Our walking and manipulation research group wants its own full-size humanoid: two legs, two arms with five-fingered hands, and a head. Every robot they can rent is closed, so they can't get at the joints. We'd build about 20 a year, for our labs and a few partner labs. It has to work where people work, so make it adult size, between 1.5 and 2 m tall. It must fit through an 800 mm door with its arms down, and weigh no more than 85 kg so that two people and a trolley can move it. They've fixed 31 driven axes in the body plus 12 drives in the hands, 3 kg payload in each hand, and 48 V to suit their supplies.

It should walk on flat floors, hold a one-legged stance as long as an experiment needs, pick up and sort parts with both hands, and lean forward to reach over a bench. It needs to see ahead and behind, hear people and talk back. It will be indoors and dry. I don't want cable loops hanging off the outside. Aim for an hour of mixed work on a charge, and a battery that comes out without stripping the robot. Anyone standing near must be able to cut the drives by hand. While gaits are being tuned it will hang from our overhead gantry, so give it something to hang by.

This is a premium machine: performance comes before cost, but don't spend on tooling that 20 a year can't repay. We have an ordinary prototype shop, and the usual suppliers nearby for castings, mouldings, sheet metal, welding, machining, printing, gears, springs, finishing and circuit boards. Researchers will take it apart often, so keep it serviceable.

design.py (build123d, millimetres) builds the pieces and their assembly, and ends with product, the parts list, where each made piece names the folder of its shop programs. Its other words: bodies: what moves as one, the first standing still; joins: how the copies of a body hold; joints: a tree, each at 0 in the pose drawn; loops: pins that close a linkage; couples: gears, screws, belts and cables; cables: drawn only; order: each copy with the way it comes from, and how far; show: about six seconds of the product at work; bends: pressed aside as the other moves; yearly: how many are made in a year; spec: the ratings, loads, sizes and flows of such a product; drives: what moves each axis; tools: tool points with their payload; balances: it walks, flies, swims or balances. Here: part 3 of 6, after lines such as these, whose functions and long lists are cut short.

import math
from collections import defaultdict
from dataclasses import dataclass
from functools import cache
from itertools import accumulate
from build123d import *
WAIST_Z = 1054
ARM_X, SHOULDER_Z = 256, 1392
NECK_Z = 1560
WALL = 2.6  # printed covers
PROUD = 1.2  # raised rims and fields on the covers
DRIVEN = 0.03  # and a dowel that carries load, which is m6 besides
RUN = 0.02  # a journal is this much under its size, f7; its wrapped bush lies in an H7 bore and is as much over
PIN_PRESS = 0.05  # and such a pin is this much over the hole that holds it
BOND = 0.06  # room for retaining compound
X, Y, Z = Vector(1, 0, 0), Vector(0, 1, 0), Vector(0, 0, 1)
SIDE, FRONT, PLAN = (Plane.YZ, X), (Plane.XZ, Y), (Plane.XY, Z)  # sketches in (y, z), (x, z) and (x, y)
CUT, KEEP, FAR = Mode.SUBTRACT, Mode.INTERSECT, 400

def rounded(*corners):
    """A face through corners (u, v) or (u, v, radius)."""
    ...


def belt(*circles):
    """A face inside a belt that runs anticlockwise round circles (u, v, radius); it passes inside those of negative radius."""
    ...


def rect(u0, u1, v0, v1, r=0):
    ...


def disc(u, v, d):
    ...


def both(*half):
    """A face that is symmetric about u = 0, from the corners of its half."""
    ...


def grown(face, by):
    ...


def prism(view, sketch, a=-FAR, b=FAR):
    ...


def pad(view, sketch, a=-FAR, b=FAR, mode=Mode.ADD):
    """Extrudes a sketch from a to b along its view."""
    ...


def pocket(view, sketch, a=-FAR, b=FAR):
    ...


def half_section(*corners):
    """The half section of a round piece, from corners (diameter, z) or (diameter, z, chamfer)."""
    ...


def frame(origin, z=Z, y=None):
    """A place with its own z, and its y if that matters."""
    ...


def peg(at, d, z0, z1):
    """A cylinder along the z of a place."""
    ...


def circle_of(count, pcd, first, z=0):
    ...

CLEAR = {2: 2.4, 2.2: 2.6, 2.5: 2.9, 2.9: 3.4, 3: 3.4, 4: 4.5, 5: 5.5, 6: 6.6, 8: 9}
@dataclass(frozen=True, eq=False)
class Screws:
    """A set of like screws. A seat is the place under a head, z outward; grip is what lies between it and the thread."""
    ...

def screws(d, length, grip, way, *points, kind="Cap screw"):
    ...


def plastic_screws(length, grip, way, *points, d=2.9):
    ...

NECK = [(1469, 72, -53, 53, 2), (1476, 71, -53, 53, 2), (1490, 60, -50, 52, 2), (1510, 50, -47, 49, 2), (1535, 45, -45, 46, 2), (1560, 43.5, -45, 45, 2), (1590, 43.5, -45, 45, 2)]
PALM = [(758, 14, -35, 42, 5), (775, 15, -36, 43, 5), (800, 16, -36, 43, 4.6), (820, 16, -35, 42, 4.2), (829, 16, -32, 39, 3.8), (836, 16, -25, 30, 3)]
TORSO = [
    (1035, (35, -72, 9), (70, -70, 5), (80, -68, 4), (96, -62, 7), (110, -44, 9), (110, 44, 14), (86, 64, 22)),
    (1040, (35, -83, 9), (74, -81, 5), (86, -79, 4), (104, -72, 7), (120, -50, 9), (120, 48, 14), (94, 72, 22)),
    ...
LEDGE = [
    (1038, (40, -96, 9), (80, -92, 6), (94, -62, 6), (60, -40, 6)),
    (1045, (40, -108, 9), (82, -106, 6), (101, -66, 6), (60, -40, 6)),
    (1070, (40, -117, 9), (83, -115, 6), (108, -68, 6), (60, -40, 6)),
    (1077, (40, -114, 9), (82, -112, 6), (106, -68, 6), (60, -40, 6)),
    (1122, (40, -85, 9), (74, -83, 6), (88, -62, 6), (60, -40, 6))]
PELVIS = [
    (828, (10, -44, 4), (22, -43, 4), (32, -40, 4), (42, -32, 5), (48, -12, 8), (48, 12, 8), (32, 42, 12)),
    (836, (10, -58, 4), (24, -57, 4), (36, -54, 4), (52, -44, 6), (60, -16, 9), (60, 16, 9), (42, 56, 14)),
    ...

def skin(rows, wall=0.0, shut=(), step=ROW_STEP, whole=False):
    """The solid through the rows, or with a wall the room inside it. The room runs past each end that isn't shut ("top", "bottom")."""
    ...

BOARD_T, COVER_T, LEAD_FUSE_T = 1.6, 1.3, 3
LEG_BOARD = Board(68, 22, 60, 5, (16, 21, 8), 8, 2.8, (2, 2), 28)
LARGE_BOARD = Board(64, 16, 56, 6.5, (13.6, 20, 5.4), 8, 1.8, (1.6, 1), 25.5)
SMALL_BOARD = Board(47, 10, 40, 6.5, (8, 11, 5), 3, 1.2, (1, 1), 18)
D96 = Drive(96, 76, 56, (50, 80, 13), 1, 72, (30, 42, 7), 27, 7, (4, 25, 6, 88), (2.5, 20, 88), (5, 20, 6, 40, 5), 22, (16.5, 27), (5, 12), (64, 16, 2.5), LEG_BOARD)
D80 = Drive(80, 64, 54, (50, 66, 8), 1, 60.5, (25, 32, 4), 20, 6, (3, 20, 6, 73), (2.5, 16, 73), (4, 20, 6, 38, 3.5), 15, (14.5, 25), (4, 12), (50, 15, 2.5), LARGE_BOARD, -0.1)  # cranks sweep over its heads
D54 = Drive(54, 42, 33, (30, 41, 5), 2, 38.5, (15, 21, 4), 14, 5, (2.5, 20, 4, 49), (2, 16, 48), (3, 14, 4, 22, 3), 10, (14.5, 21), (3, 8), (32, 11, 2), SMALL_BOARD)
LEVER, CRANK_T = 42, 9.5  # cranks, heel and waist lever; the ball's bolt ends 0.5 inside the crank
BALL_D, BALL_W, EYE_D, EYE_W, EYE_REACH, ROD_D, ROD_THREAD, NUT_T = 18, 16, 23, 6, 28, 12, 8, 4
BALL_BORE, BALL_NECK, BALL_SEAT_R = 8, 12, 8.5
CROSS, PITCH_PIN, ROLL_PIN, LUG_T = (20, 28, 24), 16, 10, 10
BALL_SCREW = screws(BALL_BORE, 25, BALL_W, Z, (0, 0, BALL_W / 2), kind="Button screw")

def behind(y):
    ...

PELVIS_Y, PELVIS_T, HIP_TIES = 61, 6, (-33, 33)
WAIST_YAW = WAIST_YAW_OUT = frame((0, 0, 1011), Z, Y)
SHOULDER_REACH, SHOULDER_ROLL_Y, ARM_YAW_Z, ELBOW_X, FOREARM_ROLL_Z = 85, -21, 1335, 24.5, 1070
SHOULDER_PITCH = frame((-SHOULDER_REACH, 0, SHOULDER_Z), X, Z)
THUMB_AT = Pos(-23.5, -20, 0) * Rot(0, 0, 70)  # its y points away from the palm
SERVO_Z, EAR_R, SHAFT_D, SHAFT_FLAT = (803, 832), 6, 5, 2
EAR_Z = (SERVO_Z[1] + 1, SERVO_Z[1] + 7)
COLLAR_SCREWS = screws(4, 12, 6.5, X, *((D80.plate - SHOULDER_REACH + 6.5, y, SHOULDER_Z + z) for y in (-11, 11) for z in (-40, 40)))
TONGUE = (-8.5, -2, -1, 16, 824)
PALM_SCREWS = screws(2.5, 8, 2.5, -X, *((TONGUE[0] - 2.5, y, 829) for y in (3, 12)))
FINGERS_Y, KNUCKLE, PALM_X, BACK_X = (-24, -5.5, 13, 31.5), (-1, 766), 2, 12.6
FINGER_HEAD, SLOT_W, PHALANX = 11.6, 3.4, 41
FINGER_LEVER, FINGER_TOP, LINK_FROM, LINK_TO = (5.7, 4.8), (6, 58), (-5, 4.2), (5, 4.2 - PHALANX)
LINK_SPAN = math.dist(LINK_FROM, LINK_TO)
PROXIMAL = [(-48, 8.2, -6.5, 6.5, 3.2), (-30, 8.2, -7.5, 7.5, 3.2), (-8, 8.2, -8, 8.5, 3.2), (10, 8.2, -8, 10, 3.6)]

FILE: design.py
DISTAL = [(-81, 3, -12, -7, 2.2), (-78, 5.6, -14, -3.5, 2.4), (-70, 7, -13, 0, 2.6), (-58, 7.8, -10, 4, 3), (-46, 8.2, -7, 7.5, 3.2), (-33, 8.2, -7, 8.5, 3.6)]
THUMB_JOINT, THUMB_LEVER, THUMB_TOP, THUMB_LEAD_Z, PIVOT_Z, PIVOT_R = (19, 779), (25.6, 775.7), (16.5, 837), 820, (789, 797), 4.5
THUMB_SWING, THUMB_BEND, THUMB_NOSE = [0, 105], [-75, 8], 4.2  # swung aside, it lets the index finger close; bent back, it opens the hand to 68
THUMB = [(772, 9, 10, 29.5, 2.8), (785, 10, 5, 32.4, 2.8), (800, 10.5, -7, 30.6, 2.8), (812, 10.5, -8.4, 28.6, 2.8), (830, 10, -8.4, 25.8, 2.8), (840, 8, -7, 23, 2.6)]
THUMB_TIP = [(731, 3, -5, 0, 2.2), (735, 6, -6, 5.5, 2.4), (748, 8, 0, 15, 2.6), (762, 9, 7, 24.5, 2.8), (774, 9, 11, 29.5, 3), (787, 9, 11, 30, 3.4)]
HAND_BOARD = (-8.5, -22, 30, 789, 815)
HAND_BOARD_SIZE, HAND_INLET = (HAND_BOARD[2] - HAND_BOARD[1], HAND_BOARD[4] - HAND_BOARD[3]), (0, 8.5)
HAND_OUTLETS = [(8.5 * (k - 2.5), -9) for k in range(6)]
BACK_SCREWS = plastic_screws(9.5, 4.4, -X, *((BACK_X - 5.4, (a + b) / 2, 781) for a, b in (FINGERS_Y[:2], FINGERS_Y[2:])), d=2.2)
BACK_GROOVES = (822, 830)  # across the back of the hand, at the wrist
PIN_TIGHT, PIN_FREE = -DRIVEN, 0.2  # each pin's knurl stands 0.1 prouder, and isn't drawn
PALM_PINS = ((KNUCKLE, 3, 39), ((KNUCKLE[0] + FINGER_TOP[0], KNUCKLE[1] + FINGER_TOP[1]), 2, 38), ((KNUCKLE[0] + LINK_FROM[0], KNUCKLE[1] + LINK_FROM[1]), 2, 39))  # one from each side, for two fingers; each fills its outer web


def pin_hole(at, d):
    pocket(SIDE, disc(*at, d))


def make_proximal():
    with BuildPart() as finger:
        add(skin(PROXIMAL))
        pad(SIDE, belt((0, 0, 4.2), (-1.5, -7, 0), (-9, -13, 0), (-9, -32, 0), (0, -PHALANX, 5.4), (11, -36, 0), (11, -6, 0), (*FINGER_LEVER, 2.9)), mode=KEEP)
        for s in (-1, 1):
            pocket(SIDE, disc(0, 0, 21), *sorted((s * FINGER_HEAD / 2, s * FAR)))
        pocket(SIDE, rounded((-9, 12), (-9, -16), (-4.6, -24), (-4.6, -50), (12, -50), (12, -30), (5.4, -26), (5.4, -6), (12, -2), (12, 12)), -SLOT_W / 2, SLOT_W / 2)
        pocket(SIDE, belt((0, -PHALANX, 10.2), (0, -PHALANX - 9, 10.2)), -5.1, 5.1)
        pin_hole((0, 0), 3 + PIN_FREE)
        pin_hole(FINGER_LEVER, 2 + PIN_TIGHT)
        pin_hole((0, -PHALANX), 3 + PIN_TIGHT)
    return finger.part


def make_distal():
    with BuildPart() as finger:
        add(skin(DISTAL, step=7))
        pad(SIDE, belt((0, -PHALANX, 4.2), (-2.5, -PHALANX - 7, 0), (-16, -PHALANX - 17, 0), (-16, -90, 0), (10, -90, 0), (10, -PHALANX, 0), (*LINK_TO, 2.8)), mode=KEEP)
        for s in (-1, 1):
            pocket(SIDE, rounded((-20, -PHALANX - 6), (20, -PHALANX - 6), (20, 0), (-20, 0)), *sorted((s * 4.9, s * FAR)))
        pocket(SIDE, rect(-20, 20, -PHALANX - 7.5, 0), -SLOT_W / 2, SLOT_W / 2)
        pin_hole((0, -PHALANX), 3 + PIN_FREE)
        pin_hole(LINK_TO, 2 + PIN_TIGHT)
    return finger.part


def make_hinge_pin(d, length):
    """Its point, at z = 0, finds the eyes that it threads."""
    with BuildPart() as pin:
        revolve(half_section((0, 0), (d / 3, 0), (d, 1.2), (d, length, d / 10), (0, length)), Axis.Z)
    return pin.part


def make_set_screw(d, length):
    with BuildPart() as screw:
        revolve(half_section((0, -length), (d, -length, 0.5), (d, 0, 0.3), (0, 0)), Axis.Z)
        with BuildSketch():
            RegularPolygon(d / 4, 6, major_radius=False)
        extrude(amount=-length / 2, mode=CUT)
    return screw.part


def make_finger_link():
    with BuildPart() as link:
        pad(PLAN, belt((0, 0, 2.1), (0, LINK_SPAN, 2.1)), -1.5, 1.5)
        for y in (0, LINK_SPAN):
            pocket(PLAN, disc(0, y, 2.03))
    return link.part


def make_finger_actuator(rod):
    """Its eye at the origin; the case runs along +z from it, the rod along -z."""
    with BuildPart() as part:
        if rod:
            pad(SIDE, disc(0, 0, 4.6), -1.5, 1.5)
            add(peg(Location(), 2.96, -30, -1.5))
        else:
            pad(SIDE, belt((0, 0, 2.6), (2.6, 5, 0), (-2.6, 5, 0)), -2.5, 2.5)
            revolve(half_section((0, 5), (11, 5, 0.6), (11, 44, 0.6), (3, 44), (3, 20), (0, 20)), Axis.Z)
        pin_hole((0, 0), 2.05)
    return part.part


def make_thumb_servo(shaft):
    low, top = SERVO_Z
    with BuildPart() as servo:
        if shaft:
            pad(PLAN, disc(0, 0, SHAFT_D), top - 5, EAR_Z[1])
            pocket(PLAN, disc(0, 0, 2 * SHAFT_D) - rect(-SHAFT_FLAT, SHAFT_FLAT, -SHAFT_D, SHAFT_D), *EAR_Z)
        else:
            revolve(half_section((0, low), (13, low, 0.5), (13, top, 0.5), (SHAFT_D + 0.04, top), (SHAFT_D + 0.04, top - 5.1), (0, top - 5.1)), Axis.Z)
    return servo.part


def make_thumb():
    way = (Vector(0, *THUMB_LEVER) - Vector(0, *THUMB_TOP)).normalized()
    with BuildPart() as thumb:
        add(skin(THUMB, step=9))
        pocket(SIDE, rounded((-20, SERVO_Z[1] + 0.4), (10.5, SERVO_Z[1] + 0.4), (10.5, 850), (-20, 850)))
        pad(SIDE, belt((*THUMB_JOINT, THUMB_NOSE), (34, 791, 0), (34, 850, 0), (-20, 850, 0), (-20, 790, 0), (8, 786, 0)), mode=KEEP)
        pad(PLAN, disc(0, 0, 2 * PIVOT_R + 2), PIVOT_Z[1] + 0.4, SERVO_Z[0])
        pocket(SIDE, rect(-20, PIVOT_R + 2, 760, PIVOT_Z[1] + 0.4))
        add([peg(Location(), 13 + BOND, SERVO_Z[0], 850), peg(Location(), 3 + PIN_FREE, PIVOT_Z[1], SERVO_Z[0])], mode=CUT)
        add(peg(frame((0, *THUMB_TOP), way, X), 13.4, 4, 60), mode=CUT)
        pocket(SIDE, belt((*THUMB_TOP, 4), (THUMB_TOP[0] + 1.5, THUMB_TOP[1] - 9, 4)), -2.7, 2.7)
        pocket(SIDE, belt((*THUMB_JOINT, 11.5), (THUMB_JOINT[0] + 16, THUMB_JOINT[1], 11.5)), -6.4, 6.4)
        add([peg(frame((0, 0, THUMB_LEAD_Z), X * s - Y), 4.4, 0, 14) for s in (-1, 1)], mode=CUT)  # for the leads, in either hand
        pocket(PLAN, belt((-5.4, -8, 3), (5.4, -8, 3), (5.4, 8, 3), (0, 14, 5), (-5.4, 8, 3)), THUMB_LEAD_Z - 2.1, THUMB_LEAD_Z + 0.1)  # the actuator's lead passes the servo
        pin_hole(THUMB_TOP, 2 + PIN_TIGHT)
        pin_hole(THUMB_JOINT, 3 + PIN_TIGHT)
    return thumb.part


def make_thumb_tip():
    y, z = THUMB_JOINT
    with BuildPart() as tip:
        add(skin(THUMB_TIP, step=8))
        pad(SIDE, belt((y, z, 5), (-10, z - 32, 0), (-10, 720, 0), (34, 720, 0), (*THUMB_LEVER, 3.2)), mode=KEEP)
        for s in (-1, 1):
            pocket(SIDE, rounded((-10, z - 9), (y, z - THUMB_NOSE - 1.3), (40, z - 17), (40, 800), (-10, 800)), *sorted((s * 6.2, s * FAR)))
        pocket(SIDE, disc(*THUMB_LEVER, 8.6) + rect(y + 3.2, 40, THUMB_LEVER[1] - 12, 800), -SLOT_W / 2, SLOT_W / 2)
        pin_hole(THUMB_JOINT, 3 + PIN_FREE)
        pin_hole(THUMB_LEVER, 2 + PIN_TIGHT)
    return tip.part


def finger_point(at):
    return KNUCKLE[0] + at[0], KNUCKLE[1] + at[1]


@cache
def palm_body():
    return Pos(PALM_X, 0, 0) * skin(PALM, step=9)


@cache
def make_palm():
    (kx, kz), (tx, tz), servo = KNUCKLE, finger_point(FINGER_TOP), THUMB_AT.position
    with BuildPart() as palm:
        add(palm_body())
        pocket(FRONT, rounded((-30, 740), (-30, kz + 14), (kx - 8.5, kz + 4), (kx - 5, kz - 4.5, 4), (kx + 5, kz - 4.5, 4), (BACK_X, kz + 2), (BACK_X, 850), (40, 850), (40, 740)))
        pad(PLAN, belt((servo.X, servo.Y, PIVOT_R), (-8, -25, 3), (-10, -14, 2)), *PIVOT_Z)
        for y in FINGERS_Y:
            pocket(FRONT, rounded((-30, 740), (-30, kz + 11), (-2, kz + 11), (-2, tz - 4), (30, tz - 4), (30, 740)), y - 6, y + 6)
            pocket(FRONT, rect(tx - 4, 30, tz - 5, tz + 3.4), y - 2.7, y + 2.7)
        pocket(SIDE, rect(HAND_BOARD[1] - 0.2, HAND_BOARD[2] + 0.2, HAND_BOARD[3] - 0.2, HAND_BOARD[4] + 0.2), HAND_BOARD[0], 30)
        pocket(PLAN, rect(TONGUE[0], TONGUE[1] + 0.1, TONGUE[2] - 0.1, TONGUE[3] + 0.1), TONGUE[4] - 0.3, 850)
        pocket(SIDE, rect(FINGERS_Y[0] - 2, FINGERS_Y[-1] + 2, HAND_BOARD[3] + 8, HAND_BOARD[4]), HAND_BOARD[0] + BOARD_T + 0.4, 30)  # for the fingers' leads
        pocket(PLAN, rect(-7, 7.5, -17, -12.5, 2), HAND_BOARD[4], 850)  # cable way
        pocket(PLAN, belt((-3, -4, 3.5), (-18, -14.5, 3.5), (-6, -14, 2.6)), THUMB_LEAD_Z - 3.5, THUMB_LEAD_Z + 2.5)  # for the thumb's leads
        pocket(PLAN, rect(-8, 1, -11, 8, 2), HAND_BOARD[4] - 1, THUMB_LEAD_Z + 2)
        add(THUMB_AT * Rot(0, 0, THUMB_SWING[1]) * prism(PLAN, belt((0, -1, 11), (0, 20, 11)), PIVOT_Z[1], 850), mode=CUT)  # room for the thumb's swing
        for at, d, _ in PALM_PINS:  # tight in the outer webs only
            pocket(FRONT, disc(*at, d + PIN_TIGHT))
            pocket(FRONT, disc(*at, d + PIN_FREE), FINGERS_Y[0], FINGERS_Y[-1])
        add(peg(THUMB_AT, 3 + PIN_TIGHT, *PIVOT_Z), mode=CUT)
        add(PALM_SCREWS.holes(20) + BACK_SCREWS.holes(30) + BACK_SCREWS.posts(7, 1), mode=CUT)
    return palm.part


@cache
def make_hand_back():
    """Its post holds the hand board down in its pocket."""
    with BuildPart() as back:
        add(palm_body())
        pad(FRONT, rect(BACK_X, 40, KNUCKLE[1] + 3, 850), mode=KEEP)
        pad(SIDE, disc(sum(FINGERS_Y) / 4, sum(HAND_BOARD[3:]) / 2, 4.5), HAND_BOARD[0] + BOARD_T, BACK_X)
        for z in BACK_GROOVES:
            pocket(FRONT, rect(PALM_X + PALM[-1][1] - 1, FAR, z - 0.6, z + 0.6))
        add(BACK_SCREWS.posts(5.6, 1))
        add(BACK_SCREWS.at(Pos(-0.5, 0, 0)).threads(), mode=CUT)
    return back.part


def make_plain_board(long, wide, holes=()):
    """holes are (x, y, diameter)."""
    with BuildPart() as board:
        with BuildSketch():
            RectangleRounded(long, wide, 2)
            for x, y, d in holes:
                with Locations((x, y)):
                    Circle(d / 2, mode=CUT)
        extrude(amount=BOARD_T)
    return board.part


# ---------------------------------------------------------------- pelvis covers
PELVIS_BACK_SCREWS = screws(3, 8, 3, Y, *((x, PELVIS_Y + PELVIS_T + 3, 935) for x in (-24, 24)))
PELVIS_SPLIT_Y = -9
PELVIS_TIES = plastic_screws(9.5, 3, Y, *((x, PELVIS_SPLIT_Y + 3, z) for x, z in ((-16, 837), (16, 837), (-72, 996), (72, 996))))
IMU_SCREWS = screws(3, 10, PELVIS_T, Y, *((x, -PELVIS_Y, 900) for x in (-11, 11)))
IMU = ((-16, 16), (-PELVIS_Y - PELVIS_T - 9, -PELVIS_Y - PELVIS_T), (888, 912))
PELVIS_EDGE = [(39, 820), (141, 1000), (FAR, 1000), (FAR, 820)]
PELVIS_RIM = [(88, 926), (130, 1000), (FAR, 1000), (FAR, 926)]  # raised, along the slanted edge above each hip
PELVIS_NOTCH = [(33, 820), (58, 868, 30), (70, 922, 10), (120, 924), (120, 820)]
TIP = Rot(45, 0, 0)  # wide covers lie slanted in the printer


@cache
def make_box(x, y, z, *holes, r=2):
    """A bought unit between these sizes, with its tapped or plain holes."""
    with BuildPart() as box:
        pad(FRONT, rect(*x, *z, r), *y)
        if holes:
            add(list(holes), mode=CUT)
    return box.part


@cache
def pelvis_shell():
    webs = [prism(FRONT, belt((p.X, p.Z, 4), (p.X, p.Z + math.copysign(30, p.Z - 900), 4)), PELVIS_SPLIT_Y - 10, FAR) for p in (s.position for s in PELVIS_TIES.seats)]
    with BuildPart() as shell:
        add(skin(PELVIS, step=10))
        add([skin(PELVIS, -PROUD, step=10) & prism(FRONT, rounded(*((s * x, z) for x, z in PELVIS_RIM))) for s in (-1, 1)])
        add(skin(PELVIS, WALL, ("top", "bottom"), step=10).cut(*webs, *PELVIS_BACK_SCREWS.bosses(9)), mode=CUT)
        for s in (-1, 1):
            pocket(FRONT, rounded(*((s * x, *rest) for x, *rest in PELVIS_EDGE)))
            pocket(FRONT, rounded(*((s * x, *rest) for x, *rest in PELVIS_NOTCH)))
        pocket(PLAN, disc(0, 0, D96.od + 7) + rect(-D96.od / 2 - 3.6, D96.od / 2 + 3.6, PELVIS_SPLIT_Y - 1, 2), 985, 1100)
        add(PELVIS_BACK_SCREWS.holes(30) + PELVIS_TIES.holes(90) + PELVIS_TIES.threads(), mode=CUT)
    return shell.part


def make_pelvis_shield():
    with BuildPart() as shield:
        add(TIP * pelvis_shell())
        add(TIP * behind(PELVIS_SPLIT_Y), mode=CUT)
    return shield.part


@cache
def make_pelvis_back():
    with BuildPart() as back:
        add(pelvis_shell())
        pad(PLAN, rect(0, FAR, PELVIS_SPLIT_Y, FAR), 800, 1100, KEEP)
    return back.part


# ---------------------------------------------------------------- waist: a cross, and two rods from cranks in the belly
WAIST_CROSS, WAIST_LUG_T, WAIST_HEEL_X, WAIST_PIN = (36, 17, 10), 12, 22, 12
FRAME_Y, FRAME_T, FLOOR_Z, TILT_Z = 43, 5, 1088, 1142
FLOOR_T, FLOOR_BOSS, LUG_ROOT_R = 8, (24, 36, 6), 8.2  # the boss under it that carries the lugs: half width, back, thickness

TILT_X = WAIST_HEEL_X + BALL_W + CRANK_T + D80.face
TILT = frame((TILT_X, 0, TILT_Z), -X, Y)
WAIST_BALL = frame((WAIST_HEEL_X + BALL_W / 2, LEVER, WAIST_Z), X)
FLOOR_SCREWS = screws(4, 14, D80.plate, X, *((TILT_X, y, FLOOR_Z + 4) for y in (-32, -8, 16)))
NECK_YAW, NECK_PITCH_X = frame((0, 0, 1452), Z, -Y), 22.5
NECK_YAW_OUT = frame(NECK_YAW.position, Z, X)
NECK_PITCH, NECK_PITCH_OUT = frame((NECK_PITCH_X, 0, NECK_Z), X, Z), frame((NECK_PITCH_X, 0, NECK_Z), X, -Z)
SHOULDER_PLATE_X = ARM_X - SHOULDER_REACH
FRAME_SCREWS = screws(4, 12, FRAME_T, -Y, *((s * x, -FRAME_Y - FRAME_T, z) for s in (-1, 1) for x, z in (
    (TILT_X - 3, 1104), (TILT_X - 3, 1180), (SHOULDER_PLATE_X + 3, SHOULDER_Z - 22), (SHOULDER_PLATE_X + 3, SHOULDER_Z + 22))))
DECK_SCREWS = screws(3, 10, FRAME_T, -Y, *((x, -FRAME_Y - FRAME_T, NECK_YAW.position.Z + 2.5) for x in (-20, 20)))
AROUND = Rot(0, 0, 180)


def frame_threads(these):
    return these.threads() + these.at(AROUND).threads()


def make_waist_link():
    """On the yaw drive: the cross's fork, and the lever that the rods hold."""
    low, half = WAIST_YAW.position.Z + D96.face, WAIST_CROSS[0] + 0.1
    top = low + D96.link
    with BuildPart() as link:
        pad(PLAN, both((24, -30, 12), (half + WAIST_LUG_T, -14), (half + WAIST_LUG_T, 14), (WAIST_HEEL_X, 30, 8.2), (WAIST_HEEL_X, LEVER + BALL_SEAT_R)), low, top)
        for s in (-1, 1):
            pad(SIDE, belt((0, WAIST_Z, 13), (-13, top, 0), (13, top, 0)), *sorted((s * half, s * (half + WAIST_LUG_T))))
        pad(SIDE, belt((LEVER, WAIST_Z, BALL_SEAT_R), (LEVER - BALL_SEAT_R, top, 0), (LEVER + BALL_SEAT_R, top, 0)), -WAIST_HEEL_X, WAIST_HEEL_X)
        pocket(SIDE, disc(0, WAIST_Z, WAIST_PIN + 2))
        add(D96.link_holes(WAIST_YAW_OUT, D96.link) + BALL_SCREW.at(WAIST_BALL).threads() + BALL_SCREW.at(frame((-WAIST_BALL.position.X, LEVER, WAIST_Z), -X)).threads(), mode=CUT)
    return link.part


def make_waist_cross():
    """Open in the middle for the legs' cables."""
    x, y, z = WAIST_CROSS
    with BuildPart() as cross:
        pad(PLAN, both((12, -y), (x, -10), (x, 10), (12, y)), -z, z)
        pocket(PLAN, rect(-17, 17, -8, 8, 7))
        pocket(SIDE, disc(0, 0, WAIST_PIN - RUN - PIN_PRESS))
        pocket(FRONT, disc(0, 0, ROLL_PIN - RUN - PIN_PRESS))
    return cross.part


def make_torso_floor():
    """Its lugs take the waist's yaw torque sideways; they flare into a thick boss round the cables' window. The rods run in the two bays at its back."""
    half, near, (wide, back, thick) = TILT_X - D80.plate, WAIST_CROSS[1] + 0.1, FLOOR_BOSS
    under, top = FLOOR_Z - thick, FLOOR_Z + FLOOR_T
    plan = both((half, 3 - FRAME_Y), (half, near + LUG_T), (40, near + LUG_T), (40, 19, 5.2), (20, 19, 5.2), (20, back))
    lug = belt((0, WAIST_Z, 10), (wide - 1, under - LUG_ROOT_R, -LUG_ROOT_R), (wide, under, 0), (wide, FLOOR_Z, 0), (-wide, FLOOR_Z, 0), (-wide, under, 0), (1 - wide, under - LUG_ROOT_R, -LUG_ROOT_R))
    with BuildPart() as floor:
        pad(PLAN, plan, FLOOR_Z, top)
        pad(PLAN, rect(-wide, wide, -near - LUG_T, back), under, FLOOR_Z)
        for a in (near, -near - LUG_T):
            pad(FRONT, lug, a, a + LUG_T)
        pad(PLAN, plan, 0, top, KEEP)
        pocket(FRONT, disc(0, WAIST_Z, ROLL_PIN + 2))
        pocket(PLAN, rect(-13, 13, -13, 13, 8.2), under, top)
        add(FLOOR_SCREWS.threads() + [mirror(hole, Plane.YZ, mode=Mode.PRIVATE) for hole in FLOOR_SCREWS.threads()], mode=CUT)
    return floor.part


@cache
def make_tilt_plate():
    with BuildPart() as plate:
        pad(SIDE, rect(-FRAME_Y, FRAME_Y, FLOOR_Z, 1186), TILT_X - D80.plate, TILT_X)
        add(D80.seat_holes(TILT) + FLOOR_SCREWS.holes() + frame_threads(FRAME_SCREWS), mode=CUT)
    return plate.part


def make_shoulder_plate():
    arm = Pos(ARM_X, 0, 0)
    with BuildPart() as plate:
        pad(SIDE, both((17, SHOULDER_Z - 46, 10), (FRAME_Y, SHOULDER_Z - 27), (FRAME_Y, SHOULDER_Z + 27), (17, SHOULDER_Z + 46, 10)), SHOULDER_PLATE_X, SHOULDER_PLATE_X + D80.plate)
        add(D80.seat_holes(arm * SHOULDER_PITCH) + COLLAR_SCREWS.at(arm).threads(D80.plate) + frame_threads(FRAME_SCREWS), mode=CUT)
    return plate.part


def make_neck_deck():
    with BuildPart() as deck:
        pad(PLAN, rect(-30, 30, -FRAME_Y, FRAME_Y), NECK_YAW.position.Z, NECK_YAW.position.Z + D54.plate)
        add(D54.seat_holes(NECK_YAW) + frame_threads(DECK_SCREWS), mode=CUT)
    return deck.part


# ---------------------------------------------------------------- torso frame and what it carries
BATTERY, BATTERY_EARS = ((-86, 86), (-58, 64), (1192, 1338)), (100, 1215, 1310)
BACK_Y = FRAME_Y + FRAME_T
SIDE_X, SIDE_T, SIDE_Z, SIDE_TIES = 92, 6, (1189, 1336), (1197, 1225, 1300, 1328)  # the side plates close the frame to a box round the battery
SIDE_SCREWS = [screws(4, 12, FRAME_T, Y * s, *((x, s * BACK_Y, z) for x in (-SIDE_X, SIDE_X) for z in heights)) for s, heights in ((-1, SIDE_TIES), (1, SIDE_TIES[::3]))]
BATTERY_SCREWS = screws(4, 16, 5 + FRAME_T, Y, *((x, BACK_Y + 5, z) for x in (-SIDE_X, SIDE_X) for z in SIDE_TIES[1:3]))
HATCH = (102, 1189, 1341)  # half width, lower and upper edge
HATCH_SCREWS = screws(3, 8, 3.5, Y, *((x, BACK_Y + 8.5, sum(BATTERY_EARS[1:]) / 2) for x in (-SIDE_X, SIDE_X)))
COMPUTER = ((32, 102), (-FRAME_Y, 14), (1350, 1428))
COMPUTER_SCREWS = screws(3, 10, FRAME_T, -Y, *((x, -BACK_Y, z) for x, z in ((38, 1356), (96, 1422))))
CONTACTOR, FUSE, CONVERTER = ((-22, 14), (-82, -BACK_Y), (1124, 1180)), ((-52, -30), (-68, -BACK_Y), (1112, 1172)), ((20, 46), (-64, -BACK_Y), (1112, 1172))
DOCK, DOCK_PLUG, PRECHARGE = ((-84, -56), (-76, -BACK_Y), (1176, 1222)), (-81, -59, 1199, 1217), ((56, 84), (-66, -BACK_Y), (1174, 1190))
UNITS = {"Contactor": CONTACTOR, "Fuse holder": FUSE, "Converter": CONVERTER, "Battery dock": DOCK, "Precharge unit": PRECHARGE}
UNIT_SCREWS = [screws(3, 10, FRAME_T, Y, *((sum(x) / 2, -FRAME_Y, h) for h in (z[0] + 8, z[1] - 8))) for x, _, z in (CONTACTOR, FUSE, CONVERTER)]
UNIT_SCREWS += [screws(3, 10, FRAME_T, Y, *((u, -FRAME_Y, 1185) for u in (x[0] + 6, x[1] - 6))) for x, _, _ in (DOCK, PRECHARGE)]
POWER_BOARD, POWER_HOLES, SPACER = (130, 70), [(x, y) for x in (-60, 60) for y in (-30, 30)], 4
POWER_AT = frame((0, BACK_Y + SPACER, 1386), Y, Z)
SOCKET_SIZES = {"Battery socket": (24, 24, 24), "Bus socket": (26, 10, 12), "Leg socket": LEG_BOARD.socket, "Power socket": LARGE_BOARD.socket, "Switchgear socket": (11, 7, 10), "Supply socket": (11, 6, 14), "Signal socket": SMALL_BOARD.socket}
POWER_SOCKETS = {  # piece, and its place and turn on the board
    "battery": ("Battery socket", (0, -11, 0)), "motion": ("Bus socket", (0, 9, 0)), "switchgear": ("Switchgear socket", (40, -8, 0)),
    "converter": ("Supply socket", (-40, -8, 0)), "perception": ("Supply socket", (-40, 9, 0)), "brake": ("Supply socket", (40, 9, 0)),
    **{name: ("Leg socket" if "leg" in name else "Power socket", (s * 58, y, s * 90)) for s, names in ((-1, ("left arm", "waist", "left leg")), (1, ("right arm", "neck", "right leg"))) for name, y in zip(names, (17, 1, -16))},
    **{name: ("Signal socket", (x, 30.5, 180)) for name, x in (("left fan", -46), ("stop", 32), ("right fan", 46))}}
FACING_FORWARD = ("battery", "motion", "switchgear", "converter", "perception", "brake")  # on the board's underside, through the back plate's windows
SOCKET_LEGS = {"Battery socket": [(x, y, LEG_BOARD.leg) for y in (-2.8, 2.8, -8.4, 8.4) for x in (-6, 6)], "Supply socket": [(x, 0, LARGE_BOARD.leg) for x in (-2.5, 2.5)],
               "Leg socket": LEG_BOARD.socket_legs, "Power socket": LARGE_BOARD.socket_legs}  # the thick legs: place and hole
POWER_DRILLED = [(x, y, 3.2) for x, y in POWER_HOLES] + [(*tuple((Pos(x, y) * Rot(0, 0, turn) * Pos(u, v)).position)[:2], d) for piece, (x, y, turn) in POWER_SOCKETS.values() for u, v, d in SOCKET_LEGS.get(piece, ())]
POWER_SCREWS = Screws(3, 10, SPACER + BOARD_T, tuple(POWER_AT * Pos(x, y, BOARD_T) for x, y in POWER_HOLES))
SHELL_SCREWS = screws(3, 8, 3, Y, *((s * x, BACK_Y + 3, z) for s in (-1, 1) for x, z in ((74, 1180), (150, 1392))))
FRONT_SCREWS = plastic_screws(13, FRAME_T, Y, *((s * x, -FRAME_Y, z) for s in (-1, 1) for x, z in ((41, 1101), (112, 1334))))  # the panels that carry cameras sit on the frame
FRAME_EDGE = [(58, 1092, 6), (60, 1150, 30), (98, 1182, 12), (98, 1310, 20), (178, 1364, 5), (178, 1421, 5), (120, 1438, 40), (42, 1438, 8), (28, 1459, 3)]
RESISTOR, RESISTOR_FEET = (27, 65, 24), (47, 3.5, 37, 35)  # its finned body: wide, long, high; over its feet, their thickness, their holes across and along
RESISTOR_AT = frame((-79, FRAME_Y, 1386), -Y, Z)  # the back plate is its heat sink
RESISTOR_SCREWS = screws(4, 8, RESISTOR_FEET[1], Z, *((x * RESISTOR_FEET[2] / 2, y * RESISTOR_FEET[3] / 2, RESISTOR_FEET[1]) for x in (-1, 1) for y in (-1, 1)))
SLEEVE_D, CLIP_T, CLIP_REACH, CLIP_LIFT = 8, 1.2, 10, 5.4  # over a leg's three cores; a P-clip's strip, from its screw to the sleeve's axis, and from its foot
SLEEVE_CLIPS = (frame((103, BACK_Y, 1349), Y, (1, 0, -2)), frame((98, BACK_Y, 1179), Y, (-1, 0, -2)))  # under the sleeve, which runs along their y
CLIP_SCREWS = [Screws(3, 8, 2 * CLIP_T, (at * Pos(-CLIP_REACH, 0, 2 * CLIP_T),)) for at in SLEEVE_CLIPS]
GUIDE_X, GUIDE_Y, GUIDE_Z, GUIDE_BEND, GUIDE_WALL = (5, 59), (22, 64), 1140, 24, 1.8  # each lane runs in behind the cranks and turns forward between their bolts
GUIDE_LANE, GUIDE_SLIT = SLEEVE_D + 0.4, 5.6
GUIDE_HALF = GUIDE_LANE / 2 + GUIDE_WALL
GUIDE_SCREWS = screws(3, 14, GUIDE_Y[1] - GUIDE_HALF - BACK_Y, Y, *((x, GUIDE_Y[1] - GUIDE_HALF, GUIDE_Z - 13) for x in (-54.5, 54.5)))


def socket_at(name):
    """A socket's place on the power board."""
    x, y, turn = POWER_SOCKETS[name][1]
    return POWER_AT * (Pos(x, y) * Rot(0, 180, 0) if name in FACING_FORWARD else Pos(x, y, BOARD_T) * Rot(0, 0, turn))


def make_torso_plate(back):
    y0, y1 = (FRAME_Y, BACK_Y) if back else (-BACK_Y, -FRAME_Y)
    turn = AROUND if back else Location()
    with BuildPart() as plate:
        pad(FRONT, both(*FRAME_EDGE), y0, y1)
        pocket(FRONT, rect(BATTERY[0][0] - 0.5, BATTERY[0][1] + 0.5, BATTERY[2][0], BATTERY[2][1] + 1, 5))
        pocket(FRONT, rect(-20, 20, 1360, 1410, 6))
        for s in (-1, 1):
            pocket(FRONT, rect(*sorted((s * 106, s * 140)), 1366, 1420, 8))
            pocket(FRONT, rect(*sorted((s * 28, s * 52)), 1364, 1408, 8) if back else disc(s * 67, 1389, 52))
        add(FRAME_SCREWS.at(turn).holes() + DECK_SCREWS.at(turn).holes() + SIDE_SCREWS[back].holes(), mode=CUT)
        if back:
            pocket(FRONT, rect(-44, 44, 1000, 1176, 6))
            pocket(FRONT, rect(D80.plate - TILT_X, TILT_X - D80.plate, 1111, 1172, 4))
            add(BATTERY_SCREWS.holes() + [hole for these in (POWER_SCREWS, SHELL_SCREWS, GUIDE_SCREWS, RESISTOR_SCREWS.at(RESISTOR_AT)) for hole in these.threads(FRAME_T)], mode=CUT)
            add([hole for these in CLIP_SCREWS for left in these.threads(FRAME_T) for hole in (left, mirror(left, Plane.YZ, mode=Mode.PRIVATE))], mode=CUT)
            add([peg(seat, 9, 0, FAR) for seat in FRONT_SCREWS.seats[1::2]], mode=CUT)  # for the driver
        else:
            add([hole for these in (*UNIT_SCREWS, FRONT_SCREWS) for hole in these.holes()] + COMPUTER_SCREWS.holes() + [mirror(hole, Plane.YZ, mode=Mode.PRIVATE) for hole in COMPUTER_SCREWS.holes()], mode=CUT)
    return plate.part


def make_side_plate():
    """A truss; the fan blows through it onto the battery."""
    (low, top), bar = SIDE_Z, FRAME_Y - 14
    middle = (low + top) / 2
    with BuildPart() as plate:
        pad(SIDE, rect(-FRAME_Y, FRAME_Y, low, top), SIDE_X - SIDE_T / 2, SIDE_X + SIDE_T / 2)
        pocket(SIDE, both((0, middle - 52, 6), (bar + 4, middle, 6), (0, middle + 52, 6)))
        for s, end in ((s, end) for s in (-1, 1) for end in (-1, 1)):
            pocket(SIDE, rounded((s * bar, middle + end * 20, 5.2), (s * bar, middle + end * 63, 5.2), (s * 2, middle + end * 63, 5.2)))
        add(frame_threads(SIDE_SCREWS[0]), mode=CUT)
    return plate.part


def make_brake_resistor():
    """Wire-wound, in an aluminium housing with two feet; without its fins"""
    (wide, long, high), (span, thick, _, _) = RESISTOR, RESISTOR_FEET
    with BuildPart() as resistor:
        pad(FRONT, both((span / 2, 0), (span / 2, thick), (wide / 2, thick), (wide / 2, high, 8)), -long / 2, long / 2)
        add(RESISTOR_SCREWS.holes(), mode=CUT)
    return resistor.part


def make_sleeve_clip():
    """A P-clip; the sleeve runs along y, over the origin."""
    with BuildPart() as clip:
        pad(FRONT, disc(0, CLIP_LIFT, SLEEVE_D + 2 * CLIP_T), -4, 4)
        pad(PLAN, belt((0, 4, 0), (-CLIP_REACH, 0, 4), (0, -4, 0)), 0, 2 * CLIP_T)
        pocket(FRONT, disc(0, CLIP_LIFT, SLEEVE_D + 0.2))
        pocket(PLAN, disc(-CLIP_REACH, 0, CLEAR[3]))
    return clip.part


def guide_lane(side, wide):
    (near, far), (front, back), h = GUIDE_X, GUIDE_Y, wide / 2
    corners = ((near - h, front), (near + h, front), (near + h, back - h, GUIDE_BEND - h), (far, back - h), (far, back + h), (near - h, back + h, GUIDE_BEND + h))
    return rounded(*((side * x, *rest) for x, *rest in corners))


def make_cable_guide():
    """Two ducts that wall the legs' supplies off from the waist's cranks and rods; each sleeve is pressed in through the slit on top."""
    with BuildPart() as guide:
        for side, seat in zip((-1, 1), GUIDE_SCREWS.seats):
            foot = seat.position
            pad(PLAN, guide_lane(side, 2 * GUIDE_HALF), GUIDE_Z - GUIDE_HALF, GUIDE_Z + GUIDE_HALF)
            pad(FRONT, rect(foot.X - 4, foot.X + 4, foot.Z - 4.5, GUIDE_Z + GUIDE_HALF, 2), BACK_Y, foot.Y)
        for side in (-1, 1):
            pocket(PLAN, guide_lane(side, GUIDE_LANE), GUIDE_Z - GUIDE_LANE / 2, GUIDE_Z + GUIDE_LANE / 2)
            pocket(PLAN, guide_lane(side, GUIDE_SLIT), GUIDE_Z, GUIDE_Z + GUIDE_HALF)
        add(GUIDE_SCREWS.holes(), mode=CUT)
    return guide.part


def make_battery():
    """It slides in from behind onto its dock; the recess in its back is its grip."""
    half, low, top = BATTERY_EARS
    with BuildPart() as battery:
        pad(FRONT, rect(*BATTERY[0], *BATTERY[2], 5.5), *BATTERY[1])
        chamfer(battery.edges().group_by(Axis.Y)[0], 3)
        pad(FRONT, rect(-half, half, low, top, 5), BACK_Y, BACK_Y + 5)
        pocket(FRONT, grown(rect(*DOCK_PLUG, 3), 0.3), -FAR, BATTERY[1][0] + 8.5)
        pocket(SIDE, rounded((80, 1285), (80, 1305), (60, 1305), (60, 1320), (46, 1320, 4), (46, 1285, 4)), -45, 45)
        add(BATTERY_SCREWS.holes() + HATCH_SCREWS.threads(5), mode=CUT)
    return battery.part


def make_dock():
    """A floating blind-mate plug in its bracket."""
    with BuildPart() as dock:
        pad(FRONT, rect(*DOCK[0], *DOCK[2], 2), *DOCK[1])
        pocket(SIDE, rect(BATTERY[1][0], 0, BATTERY[2][0] - 1, 1300))
        pad(FRONT, rect(*DOCK_PLUG, 3), BATTERY[1][0], BATTERY[1][0] + 8)
        chamfer(dock.faces().filter_by(Axis.Y).sort_by(Axis.Y)[-2].edges(), 1.5)
        add(UNIT_SCREWS[3].threads(7), mode=CUT)
    return dock.part


# ---------------------------------------------------------------- torso covers
TORSO_SPLIT = [(54, 1000), (54, 1325), (0, 1325), (0, 1500), (FAR, 1500), (FAR, 1000)]
YOKE_Z, BELLY_X, SPINE_X = 1325, 100, 94
BREAST = [(102, 1251), (121, 1300, 200), (139, 1400, 300), (138, 1454, 10)]
INSERT = [(-22, 1090, 26), (46, 1090, 26), (50, 1200, 500), (51, 1305, 30), (-36, 1305, 50), (-46, 1225, 200), (-30, 1130, 300)]
INSERT_X, GRILLE, FAN = 118, (6, 1240, 78), (60, 15)
INSERT_SUNK, GRILLE_WELL, VENTS, VENT_D = 1.5, ((6, 1235, 39), (2, 1254, 29)), ((11, 1163), (11, 1120)), 39
FAN_AT = frame((INSERT_X - 2 - FAN[1], *GRILLE[:2]), X, Z)
FAN_SCREWS = plastic_screws(22, FAN[1], -X, *((INSERT_X - 2 - FAN[1], GRILLE[0] + s * 25, GRILLE[1] + s * 25) for s in (-1, 1)))
TORSO_TIES = plastic_screws(9.5, 3, Y, *((s * x, y + 3, z) for s in (-1, 1) for x, y, z in ((109, 54, 1066), (163, 54, 1316))))
ROOF_TIES = plastic_screws(9.5, 3, Y, *((x, 3, 1458) for x in (-100, 100)))
POD = (34, 1327, 1402, 3.5)  # radius, middles of its ends, how far it stands proud
POD_LENS = frame((0, -104, 1401), (0, -math.cos(math.radians(13)), math.sin(math.radians(13))), Z)
BELLY_EYE = frame((0, -109.5, 1057.5), (0, -math.cos(math.radians(20)), -math.sin(math.radians(20))), Z)
BACK_EYE = frame((0, 77.5, 1075), Y, Z)
STOP_AT, SWITCH_AT, CHARGE_AT = (frame((x, 80.5, 1160), Y, Z) for x in (0, 42, -42))
SPEAKER_AT = frame((0, 76, 1116), Y, Z)
CHEST_STOP_AT = frame((80, -104.2, 1363), (0.18, -1, 0.21), Z)  # square to the breast, and sunk a little
DEPTH_CAMERA, WINDOW = (90, 20, 18), (152, 25, 2)
CAMERA, CAMERA_NOSE, DOME_T = (22, 16), (14, 4), 1.2  # a camera's case and its lens: diameter, length; the glass before it
POD_SEAT_Z = 2
POD_CAMERA = POD_LENS * Pos(0, 0, POD_SEAT_Z + CAMERA_NOSE[1])
BELLY_ARCH, BELLY_ARCH_Z = [(-55, 1046), (-68, 1060, 8), (-86, 1058, 60), (-124, 1038)], 795  # its crown, and the height of its axis
NECK_FOOT, NECK_LIP_Z = (73, -54, 54), (1468.6, 1471.2)


def oval_face(half, front, back):
    with BuildSketch() as sketch:
        with Locations((0, (front + back) / 2)):
            Ellipse(half, (back - front) / 2)
    return sketch.face()


def pod_outline(more=0.0):
    return belt((0, POD[1], POD[0] + more), (0, POD[2], POD[0] + more))


def plate_at(at, wide, high, z0, z1, r=0):
    return at * prism(PLAN, rect(-wide / 2, wide / 2, -high / 2, high / 2, r), z0, z1)


def belly_arch():
    """The room that the pelvis takes under the belly when the waist bends fully forward; it takes the middle of the lip under the window"""
    section = SIDE[0].location * rounded(*BELLY_ARCH, (BELLY_ARCH[-1][0], 1000), (BELLY_ARCH[0][0], 1000))
    axis = Axis((0, 0, BELLY_ARCH_Z), Y)
    return Solid.revolve(section.rotate(axis, -40), 80, axis)


@cache
def torso_body():
    return skin(TORSO, step=11)


@cache
def torso_shell():
    half, front, back = NECK_FOOT
    roof = [prism(FRONT, belt((p.X, p.Z, 4), (p.X, p.Z + 30, 4)), -10, FAR) for p in (s.position for s in ROOF_TIES.seats)]
    pads = [prism(PLAN, oval_face(half + 7, front - 7, back + 7), 1465.5, 1500), plate_at(BACK_EYE, 100, 28, -6, 20), plate_at(STOP_AT, 110, 34, -4, 20, 8), peg(SPEAKER_AT, 44, -1, 20), peg(CHEST_STOP_AT, 36, -4, 20)]
    spine = prism(SIDE, rounded((79, HATCH[2] + 1), (75, 1392), (65, 1432), (59, 1460), (100, 1460), (100, HATCH[2] + 1)), -3, 3)  # a flange where the shoulders' backs meet
    with BuildPart() as shell:
        add(torso_body())
        add(skin(TORSO, WALL, ("top", "bottom"), step=11).cut(*TORSO_TIES.lugs(), *roof, *SHELL_SCREWS.bosses(9), *FRONT_SCREWS.posts(9), *HATCH_SCREWS.bosses(9), spine, *pads), mode=CUT)
        pocket(PLAN, rect(-82, 82, -66, 58, 30), 1000, 1045)
        add(belly_arch(), mode=CUT)
        pocket(PLAN, oval_face(half + 0.1, front - 0.1, back + 0.1), 1460, 1500)
        pocket(PLAN, oval_face(half + 3.1, front - 3.1, back + 3.1), *NECK_LIP_Z)
        for s in (-1, 1):
            pocket(SIDE, disc(0, SHOULDER_Z, 98), *sorted((s * 150, s * FAR)))
        add(TORSO_TIES.holes(40) + TORSO_TIES.threads() + ROOF_TIES.holes(80) + ROOF_TIES.threads() + SHELL_SCREWS.holes(50) + FRONT_SCREWS.threads() + HATCH_SCREWS.holes(50), mode=CUT)
    return shell.part


@cache
def torso_half(back):
    with BuildPart() as half:
        add(torso_shell())
        add(prism(SIDE, rounded(*TORSO_SPLIT)).fuse(*SHELL_SCREWS.bosses(12, 4, 10)[::2], *HATCH_SCREWS.bosses(12, 4, 10)), mode=KEEP if back else CUT)
    return half.part


# Each half of the torso is bonded from panels that fit the printer; the seams follow its creases
# At each seam the inner half of one panel's wall runs on as a tongue under the outer half of the other's, and locates it.
BREAST_TIP, ACROSS, LAP = Rot(55, 0, 0), Rot(0, 0, 45), 6


@cache
def torso_core():
    return skin(TORSO, WALL / 2, ("top", "bottom"), step=11)


def lapped(outer, inner):
    """A panel's share of the shell: so much of the wall's outer half, and so much of its inner half."""
    return outer.cut(torso_core() & outer.cut(inner))


@cache
def breast_share():
    butted = rect(-150, 150, YOKE_Z - 3 * LAP, YOKE_Z + 4 * LAP)  # where two seams meet
    return lapped(prism(FRONT, both(*BREAST), -FAR, -30), prism(FRONT, grown(both(*BREAST), -LAP) + butted, -FAR, -20))


@cache
def belly_share():
    inner = prism(FRONT, both((BELLY_X + LAP, 990), (BELLY_X + LAP, 1050), (BELLY_X - LAP, 1050), (BELLY_X - LAP, 1300)), -FAR, -50)
    return lapped(prism(FRONT, rect(-BELLY_X, BELLY_X, 1000, BREAST[0][1] + 2 * LAP), -FAR, -70), inner).fuse(*FRONT_SCREWS.posts(10, 30)[::2])


@cache
def waist_share():
    """The flank and the back corner, below the shoulders."""
    return lapped(prism(FRONT, rect(50, FAR, 1000, YOKE_Z)), prism(FRONT, rect(40, FAR, 990, YOKE_Z - LAP)))


@cache
def spine_share():
    return lapped(prism(FRONT, rect(-SPINE_X, SPINE_X, 1000, HATCH[1]), 0), prism(FRONT, rect(LAP - SPINE_X, SPINE_X - LAP, 990, 1200), -10))


def hatch_share(gap=0.0):
    return prism(FRONT, rect(gap - HATCH[0], HATCH[0] - gap, HATCH[1] + gap, HATCH[2] - gap, 6 - gap), 0)


def make_breast_panel():
    with BuildPart() as panel:
        add(BREAST_TIP * torso_half(False))
        add(BREAST_TIP * breast_share(), mode=KEEP)
        add(BREAST_TIP * prism(FRONT, pod_outline()), mode=CUT)
        add([BREAST_TIP * peg(CHEST_STOP_AT, 16.2, -20, 20), BREAST_TIP * peg(CHEST_STOP_AT, 32, 0, 20)], mode=CUT)
    return panel.part


def make_belly_panel():
    with BuildPart() as panel:
        add(ACROSS * torso_half(False))
        add(ACROSS * belly_share(), mode=KEEP)
        add(ACROSS * breast_share(), mode=CUT)
        add(ACROSS * prism(FRONT, rect(-60, 60, 1045, 1084, 5)), mode=CUT)
    return panel.part


@cache
def make_flank():
    with BuildPart() as flank:
        add(torso_half(False))
        add(waist_share(), mode=KEEP)
        add(belly_share(), mode=CUT)
        add(breast_share(), mode=CUT)
        pocket(SIDE, rounded(*INSERT), 100)
        for y in (-28, 44):
            pocket(SIDE, rect(y - 1.5, y + 1.5, 1062 + 10 * (y > 0), 1085, 1), 116)
    return flank.part


@cache
def make_shoulder_cover(back):
    with BuildPart() as cover:
        add(torso_half(back))
        pad(FRONT, rect(0, FAR, YOKE_Z - 2 * LAP, 1500), mode=KEEP)
        add(hatch_share() if back else breast_share(), mode=CUT)
        add(waist_share(), mode=CUT)
        if not back:  # a rib behind the tongue that carries the breast panel
            band = (grown(both(*BREAST), LAP) - grown(both(*BREAST), 0.5 - LAP)) & rect(100, FAR, YOKE_Z + 4 * LAP + 0.5, 1440)
            add((prism(FRONT, band, -FAR, -40) & skin(TORSO, WALL - 0.5, step=11)).cut(skin(TORSO, WALL + 2, step=11)))
    return cover.part


@cache
def make_back_corner():
    with BuildPart() as corner:
        add(torso_half(True))
        add(waist_share(), mode=KEEP)
        add(spine_share(), mode=CUT)
        add(hatch_share(), mode=CUT)
    return corner.part


def make_back_panel():
    grille = [peg(SPEAKER_AT * at, 3, -5, 20) for at in circle_of(6, 12, 0) + circle_of(10, 25, 0)]
    panel_units = (STOP_AT, SWITCH_AT, CHARGE_AT)
    with BuildPart() as panel:
        add(ACROSS * torso_half(True))
        add(ACROSS * spine_share(), mode=KEEP)
        add([ACROSS * hole for hole in (plate_at(BACK_EYE, DEPTH_CAMERA[0] + 0.1, DEPTH_CAMERA[1] + 0.1, -20, 20, 5), *(peg(at, 16.2, -20, 20) for at in panel_units), *(peg(at, 32 if at is STOP_AT else 22, 0, 20) for at in panel_units), *grille)], mode=CUT)
    return panel.part


def make_hatch():
    """Over the battery, and screwed to its ears."""
    with BuildPart() as hatch:
        add(torso_half(True))
        add(hatch_share(0.4), mode=KEEP)
    return hatch.part


def make_ledge():
    """The belly's sensor ledge; a depth camera looks down and ahead through its window."""
    with BuildPart() as ledge:
        add(skin(LEDGE, step=5))
        add(torso_body(), mode=CUT)
        add([plate_at(BELLY_EYE, WINDOW[0] + 0.2, WINDOW[1] + 0.2, 0, 20, 8), plate_at(BELLY_EYE * Pos(0, -10), DEPTH_CAMERA[0] + 0.1, DEPTH_CAMERA[1] + 20.1, -50, 0, 5)], mode=CUT)
        add(plate_at(BELLY_EYE * Pos(0, -WINDOW[1] / 2 - 9), 108, 20, -12, 20), mode=CUT)  # where the arch would leave a feather edge
        pocket(FRONT, rect(-60, 60, 1076, 1096, 5), -98, 0)
        add(belly_arch(), mode=CUT)
    return ledge.part


def make_window():
    with BuildPart() as window:
        pad(PLAN, rect(-WINDOW[0] / 2, WINDOW[0] / 2, -WINDOW[1] / 2, WINDOW[1] / 2, 8), 0, WINDOW[2])
    return window.part


def make_depth_camera():
    wide, high, deep = DEPTH_CAMERA
    with BuildPart() as camera:
        pad(PLAN, rect(-wide / 2, wide / 2, -high / 2, high / 2, 5), -deep, 0)
        for x in (-25, 5, 25):
            pocket(PLAN, disc(x, 0, 9), -1.5, 0)
    return camera.part


def make_chest_pod():
    with BuildPart() as pod:
        add(Pos(0, -POD[3], 0) * torso_body())
        pad(FRONT, pod_outline(-0.05), -FAR, 0, KEEP)
        add(Pos(0, WALL + 0.5, 0) * torso_body(), mode=CUT)
        revolve(POD_LENS * half_section((0, -8), (54, -8), (54, 6, 2), (0, 6)), Axis(POD_LENS.position, axis_of(POD_LENS)))
        add([peg(POD_LENS, 40.1, POD_SEAT_Z, 20), peg(POD_LENS, CAMERA[0] + 0.1, -30, POD_SEAT_Z), plate_at(POD_LENS * Pos(0, 30.5), 16.1, 5.1, -30, 20)], mode=CUT)
    return pod.part


def make_dome(d, rim, rise):
    """A window without power: its two faces are concentric."""
    r = ((d / 2) ** 2 + rise ** 2) / (2 * rise)
    with BuildPart() as dome:
        for inset, mode in ((0, Mode.ADD), (DOME_T, CUT)):
            edge = rim + rise - r + math.sqrt((r - inset) ** 2 - (d / 2 - inset) ** 2)
            with BuildSketch(Plane.XZ):
                with BuildLine():
                    Polyline((0, rim + rise - inset), (0, 0), (d / 2 - inset, 0), (d / 2 - inset, edge))
                    TangentArc((0, rim + rise - inset), (d / 2 - inset, edge), tangent=(1, 0))
                make_face()
            revolve(axis=Axis.Z, mode=mode)
    return dome.part


def make_camera():
    """A board camera in a round case; it looks along +z from z = 0."""
    (d, long), (nose, out) = CAMERA, CAMERA_NOSE
    with BuildPart() as camera:
        revolve(half_section((0, -long), (d, -long, 1), (d, -out), (nose, -out), (nose, 0), (10, 0), (9, -1), (0, -1)), Axis.Z)
    return camera.part


@cache
def perforation(y, z, d, hole, pitch):
    """Holes in staggered rows that fill a round field."""
    n = math.ceil(d / pitch)
    places = ((pitch * (i + j / 2), pitch * j * math.sin(math.pi / 3)) for i in range(-n, n + 1) for j in range(-n, n + 1))
    return [prism(SIDE, disc(y + u, z + v, hole), 0) for u, v in places if math.hypot(u, v) < (d - hole) / 2]


@cache
def make_side_insert():
    """The dark field in the flank: the fan's round grille at the bottom of an oval well, and two finer round vents below it."""
    (y, z, d), well = GRILLE, belt(*GRILLE_WELL)
    field = prism(SIDE, grown(rounded(*INSERT), -2.5), 0)
    with BuildPart() as insert:
        add(torso_body())
        pad(SIDE, grown(rounded(*INSERT), -0.05), INSERT_X, FAR, KEEP)
        add(field.cut(skin(TORSO, INSERT_SUNK, step=11)), mode=CUT)
        add((field & skin(TORSO, INSERT_SUNK + WALL, step=11)).cut(prism(SIDE, grown(well, WALL), INSERT_X + 4)), mode=CUT)
        pad(SIDE, disc(y, z, d), INSERT_X - 2, INSERT_X + 6)
        pocket(SIDE, well, INSERT_X + 7)
        pocket(SIDE, disc(y, z, d - 14), INSERT_X + 4.5)
        pocket(SIDE, disc(y, z, 60), 0, INSERT_X + 2)
        add(perforation(y, z, 60, 5, 8) + [hole for at in VENTS for hole in perforation(*at, VENT_D, 2.4, 4.8)] + FAN_SCREWS.threads(), mode=CUT)
    return insert.part


def make_fan():
    size, thick = FAN
    with BuildPart() as fan:
        pad(PLAN, rect(-size / 2, size / 2, -size / 2, size / 2, 4), 0, thick)
        pocket(PLAN, disc(0, 0, size - 3) - disc(0, 0, 26))
        add([at * Rot(35, 0, 0) * Solid.make_box(18, 14, 1, Plane((-9, -7, -0.5))) for at in circle_of(5, 40, 0, thick / 2)])
        with GridLocations(size - 10, size - 10, 2, 2):
            Cylinder(1.7, 3 * thick, mode=CUT)
    return fan.part


def make_stop_button():
    with BuildPart() as button:
        revolve(half_section((0, -22), (16, -22), (16, 0), (22, 0), (22, 6), (14, 6), (14, 10), (30, 10), (30, 15), (22, 19), (0, 20)), Axis.Z)
    return button.part


def make_panel_unit(socket):
    """The main switch, or the charge socket with its two pins."""
    with BuildPart() as unit:
        revolve(half_section((0, -20), (16, -20), (16, 0), (19, 0), (19, 2, 0.6), (13, 2), *(((13, -6), (0, -6)) if socket else ((13, 1.4), (0, 1.4)))), Axis.Z)
        if socket:
            add([peg(Pos(x, 0), 2.4, -6, -1) for x in (-3, 3)])
    return unit.part


def make_speaker():
    with BuildPart() as speaker:
        revolve(half_section((0, -15), (20, -15), (20, -8), (36, -3), (36, -1), (31, -1), (10, -6), (0, -5)), Axis.Z)
    return speaker.part


# ---------------------------------------------------------------- neck and head
HEAD_SEAM_Z, HEAD_ARM_Z, CARRIER_T = 1622, 1600, 5
EYE_X, EYE_Y, EYE_Z, EYE_D_OUT, EYE_LONG, LENS_D = 32, -103, 1643, 36, 25, 28
EYE_SEAT_Z, EYE_CAMERA_Z = -5, -2.5  # the glass's seat, and the camera's front just under the glass
EYES = [frame((x, EYE_Y, EYE_Z), -Y, Z) for x in (-EYE_X, EYE_X)]
JAW_EDGE = [(-56, 1523), (90, 1615), (90, 1400), (-56, 1400)]
CHIN = [(-120, 1558), (-40, 1518), (-40, 1400), (-120, 1400)]
CHEEKS = [(22, 1500), (91, 1650), (91, 1800)]  # a flat facet along each side of the jaw
CARRIER_SCREWS = screws(3, 10, CARRIER_T, Z, *((x, 0, HEAD_ARM_Z + CARRIER_T) for x in (-14, 14)))
JAW_SCREWS = plastic_screws(13, CARRIER_T, Z, *((x, -26, HEAD_ARM_Z + CARRIER_T) for x in (-53, 53)))
CROWN_SCREWS = plastic_screws(9.5, 3, Y, *((x, 30, 1640) for x in (-16, 16)))
MICROPHONES = frame((0, -20, HEAD_ARM_Z + CARRIER_T), Z)


def make_neck_bracket():
    low = NECK_YAW.position.Z + D54.face
    with BuildPart() as bracket:
        pad(PLAN, rounded((-17, -17, 12), (NECK_PITCH_X + D54.plate, -17), (NECK_PITCH_X + D54.plate, 17), (-17, 17, 12)), low, low + D54.link)
        pad(SIDE, belt((0, NECK_Z, 28.5), (-26, 1508, -20), (-17, low + D54.link, 0), (17, low + D54.link, 0)), NECK_PITCH_X, NECK_PITCH_X + D54.plate)
        add(D54.link_holes(NECK_YAW_OUT, D54.link) + D54.seat_holes(NECK_PITCH), mode=CUT)
    return bracket.part


def make_head_arm():
    side = NECK_PITCH_X + D54.face
    with BuildPart() as arm:
        pad(SIDE, belt((0, NECK_Z, 17), (14, HEAD_ARM_Z, 0), (-14, HEAD_ARM_Z, 0)), side, side + D54.link)
        pad(PLAN, rounded((-20, -14, 6), (side, -14), (side, 14), (-20, 14, 6)), HEAD_ARM_Z - 8, HEAD_ARM_Z)
        add(D54.link_holes(NECK_PITCH_OUT, D54.link) + CARRIER_SCREWS.threads(8), mode=CUT)
    return arm.part


def make_camera_carrier():
    """It carries the jaw, the microphones, and on its post the crown with the eyes."""
    top = HEAD_ARM_Z + CARRIER_T
    with BuildPart() as carrier:
        pad(PLAN, both((59, -38, 6), (59, -19, 6), (24, -8, 10), (24, 27)), HEAD_ARM_Z, top)
        pad(FRONT, rounded((-24, top), (24, top), (24, 1647, 6), (-24, 1647, 6)), 18, 27)
        add(CARRIER_SCREWS.holes() + JAW_SCREWS.holes() + CROWN_SCREWS.threads(9), mode=CUT)
    return carrier.part


def make_neck_cover():
    with BuildPart() as cover:
        add(neck_body())
        add(neck_room(), mode=CUT)
    return cover.part

@cache
def neck_body():
    half, front, back = NECK_FOOT
    with BuildPart() as body:
        add(skin(NECK, step=9))
        pad(PLAN, oval_face(half + 3, front - 3, back + 3), *NECK_LIP_Z)
        pocket(SIDE, rounded((-FAR, 1533), (-46, 1533), (36, 1579), (FAR, 1579), (FAR, 1700), (-FAR, 1700)))
    return body.part


@cache
def neck_room():
    return skin([(z - 2 * (k == 0), half - 2.4 - 0.05 * (half - 45), front + 2.4 + 0.05 * (-front - 45), back - 2.4 - 0.05 * (back - 45), n) for k, (z, half, front, back, n) in enumerate(NECK)], step=9)
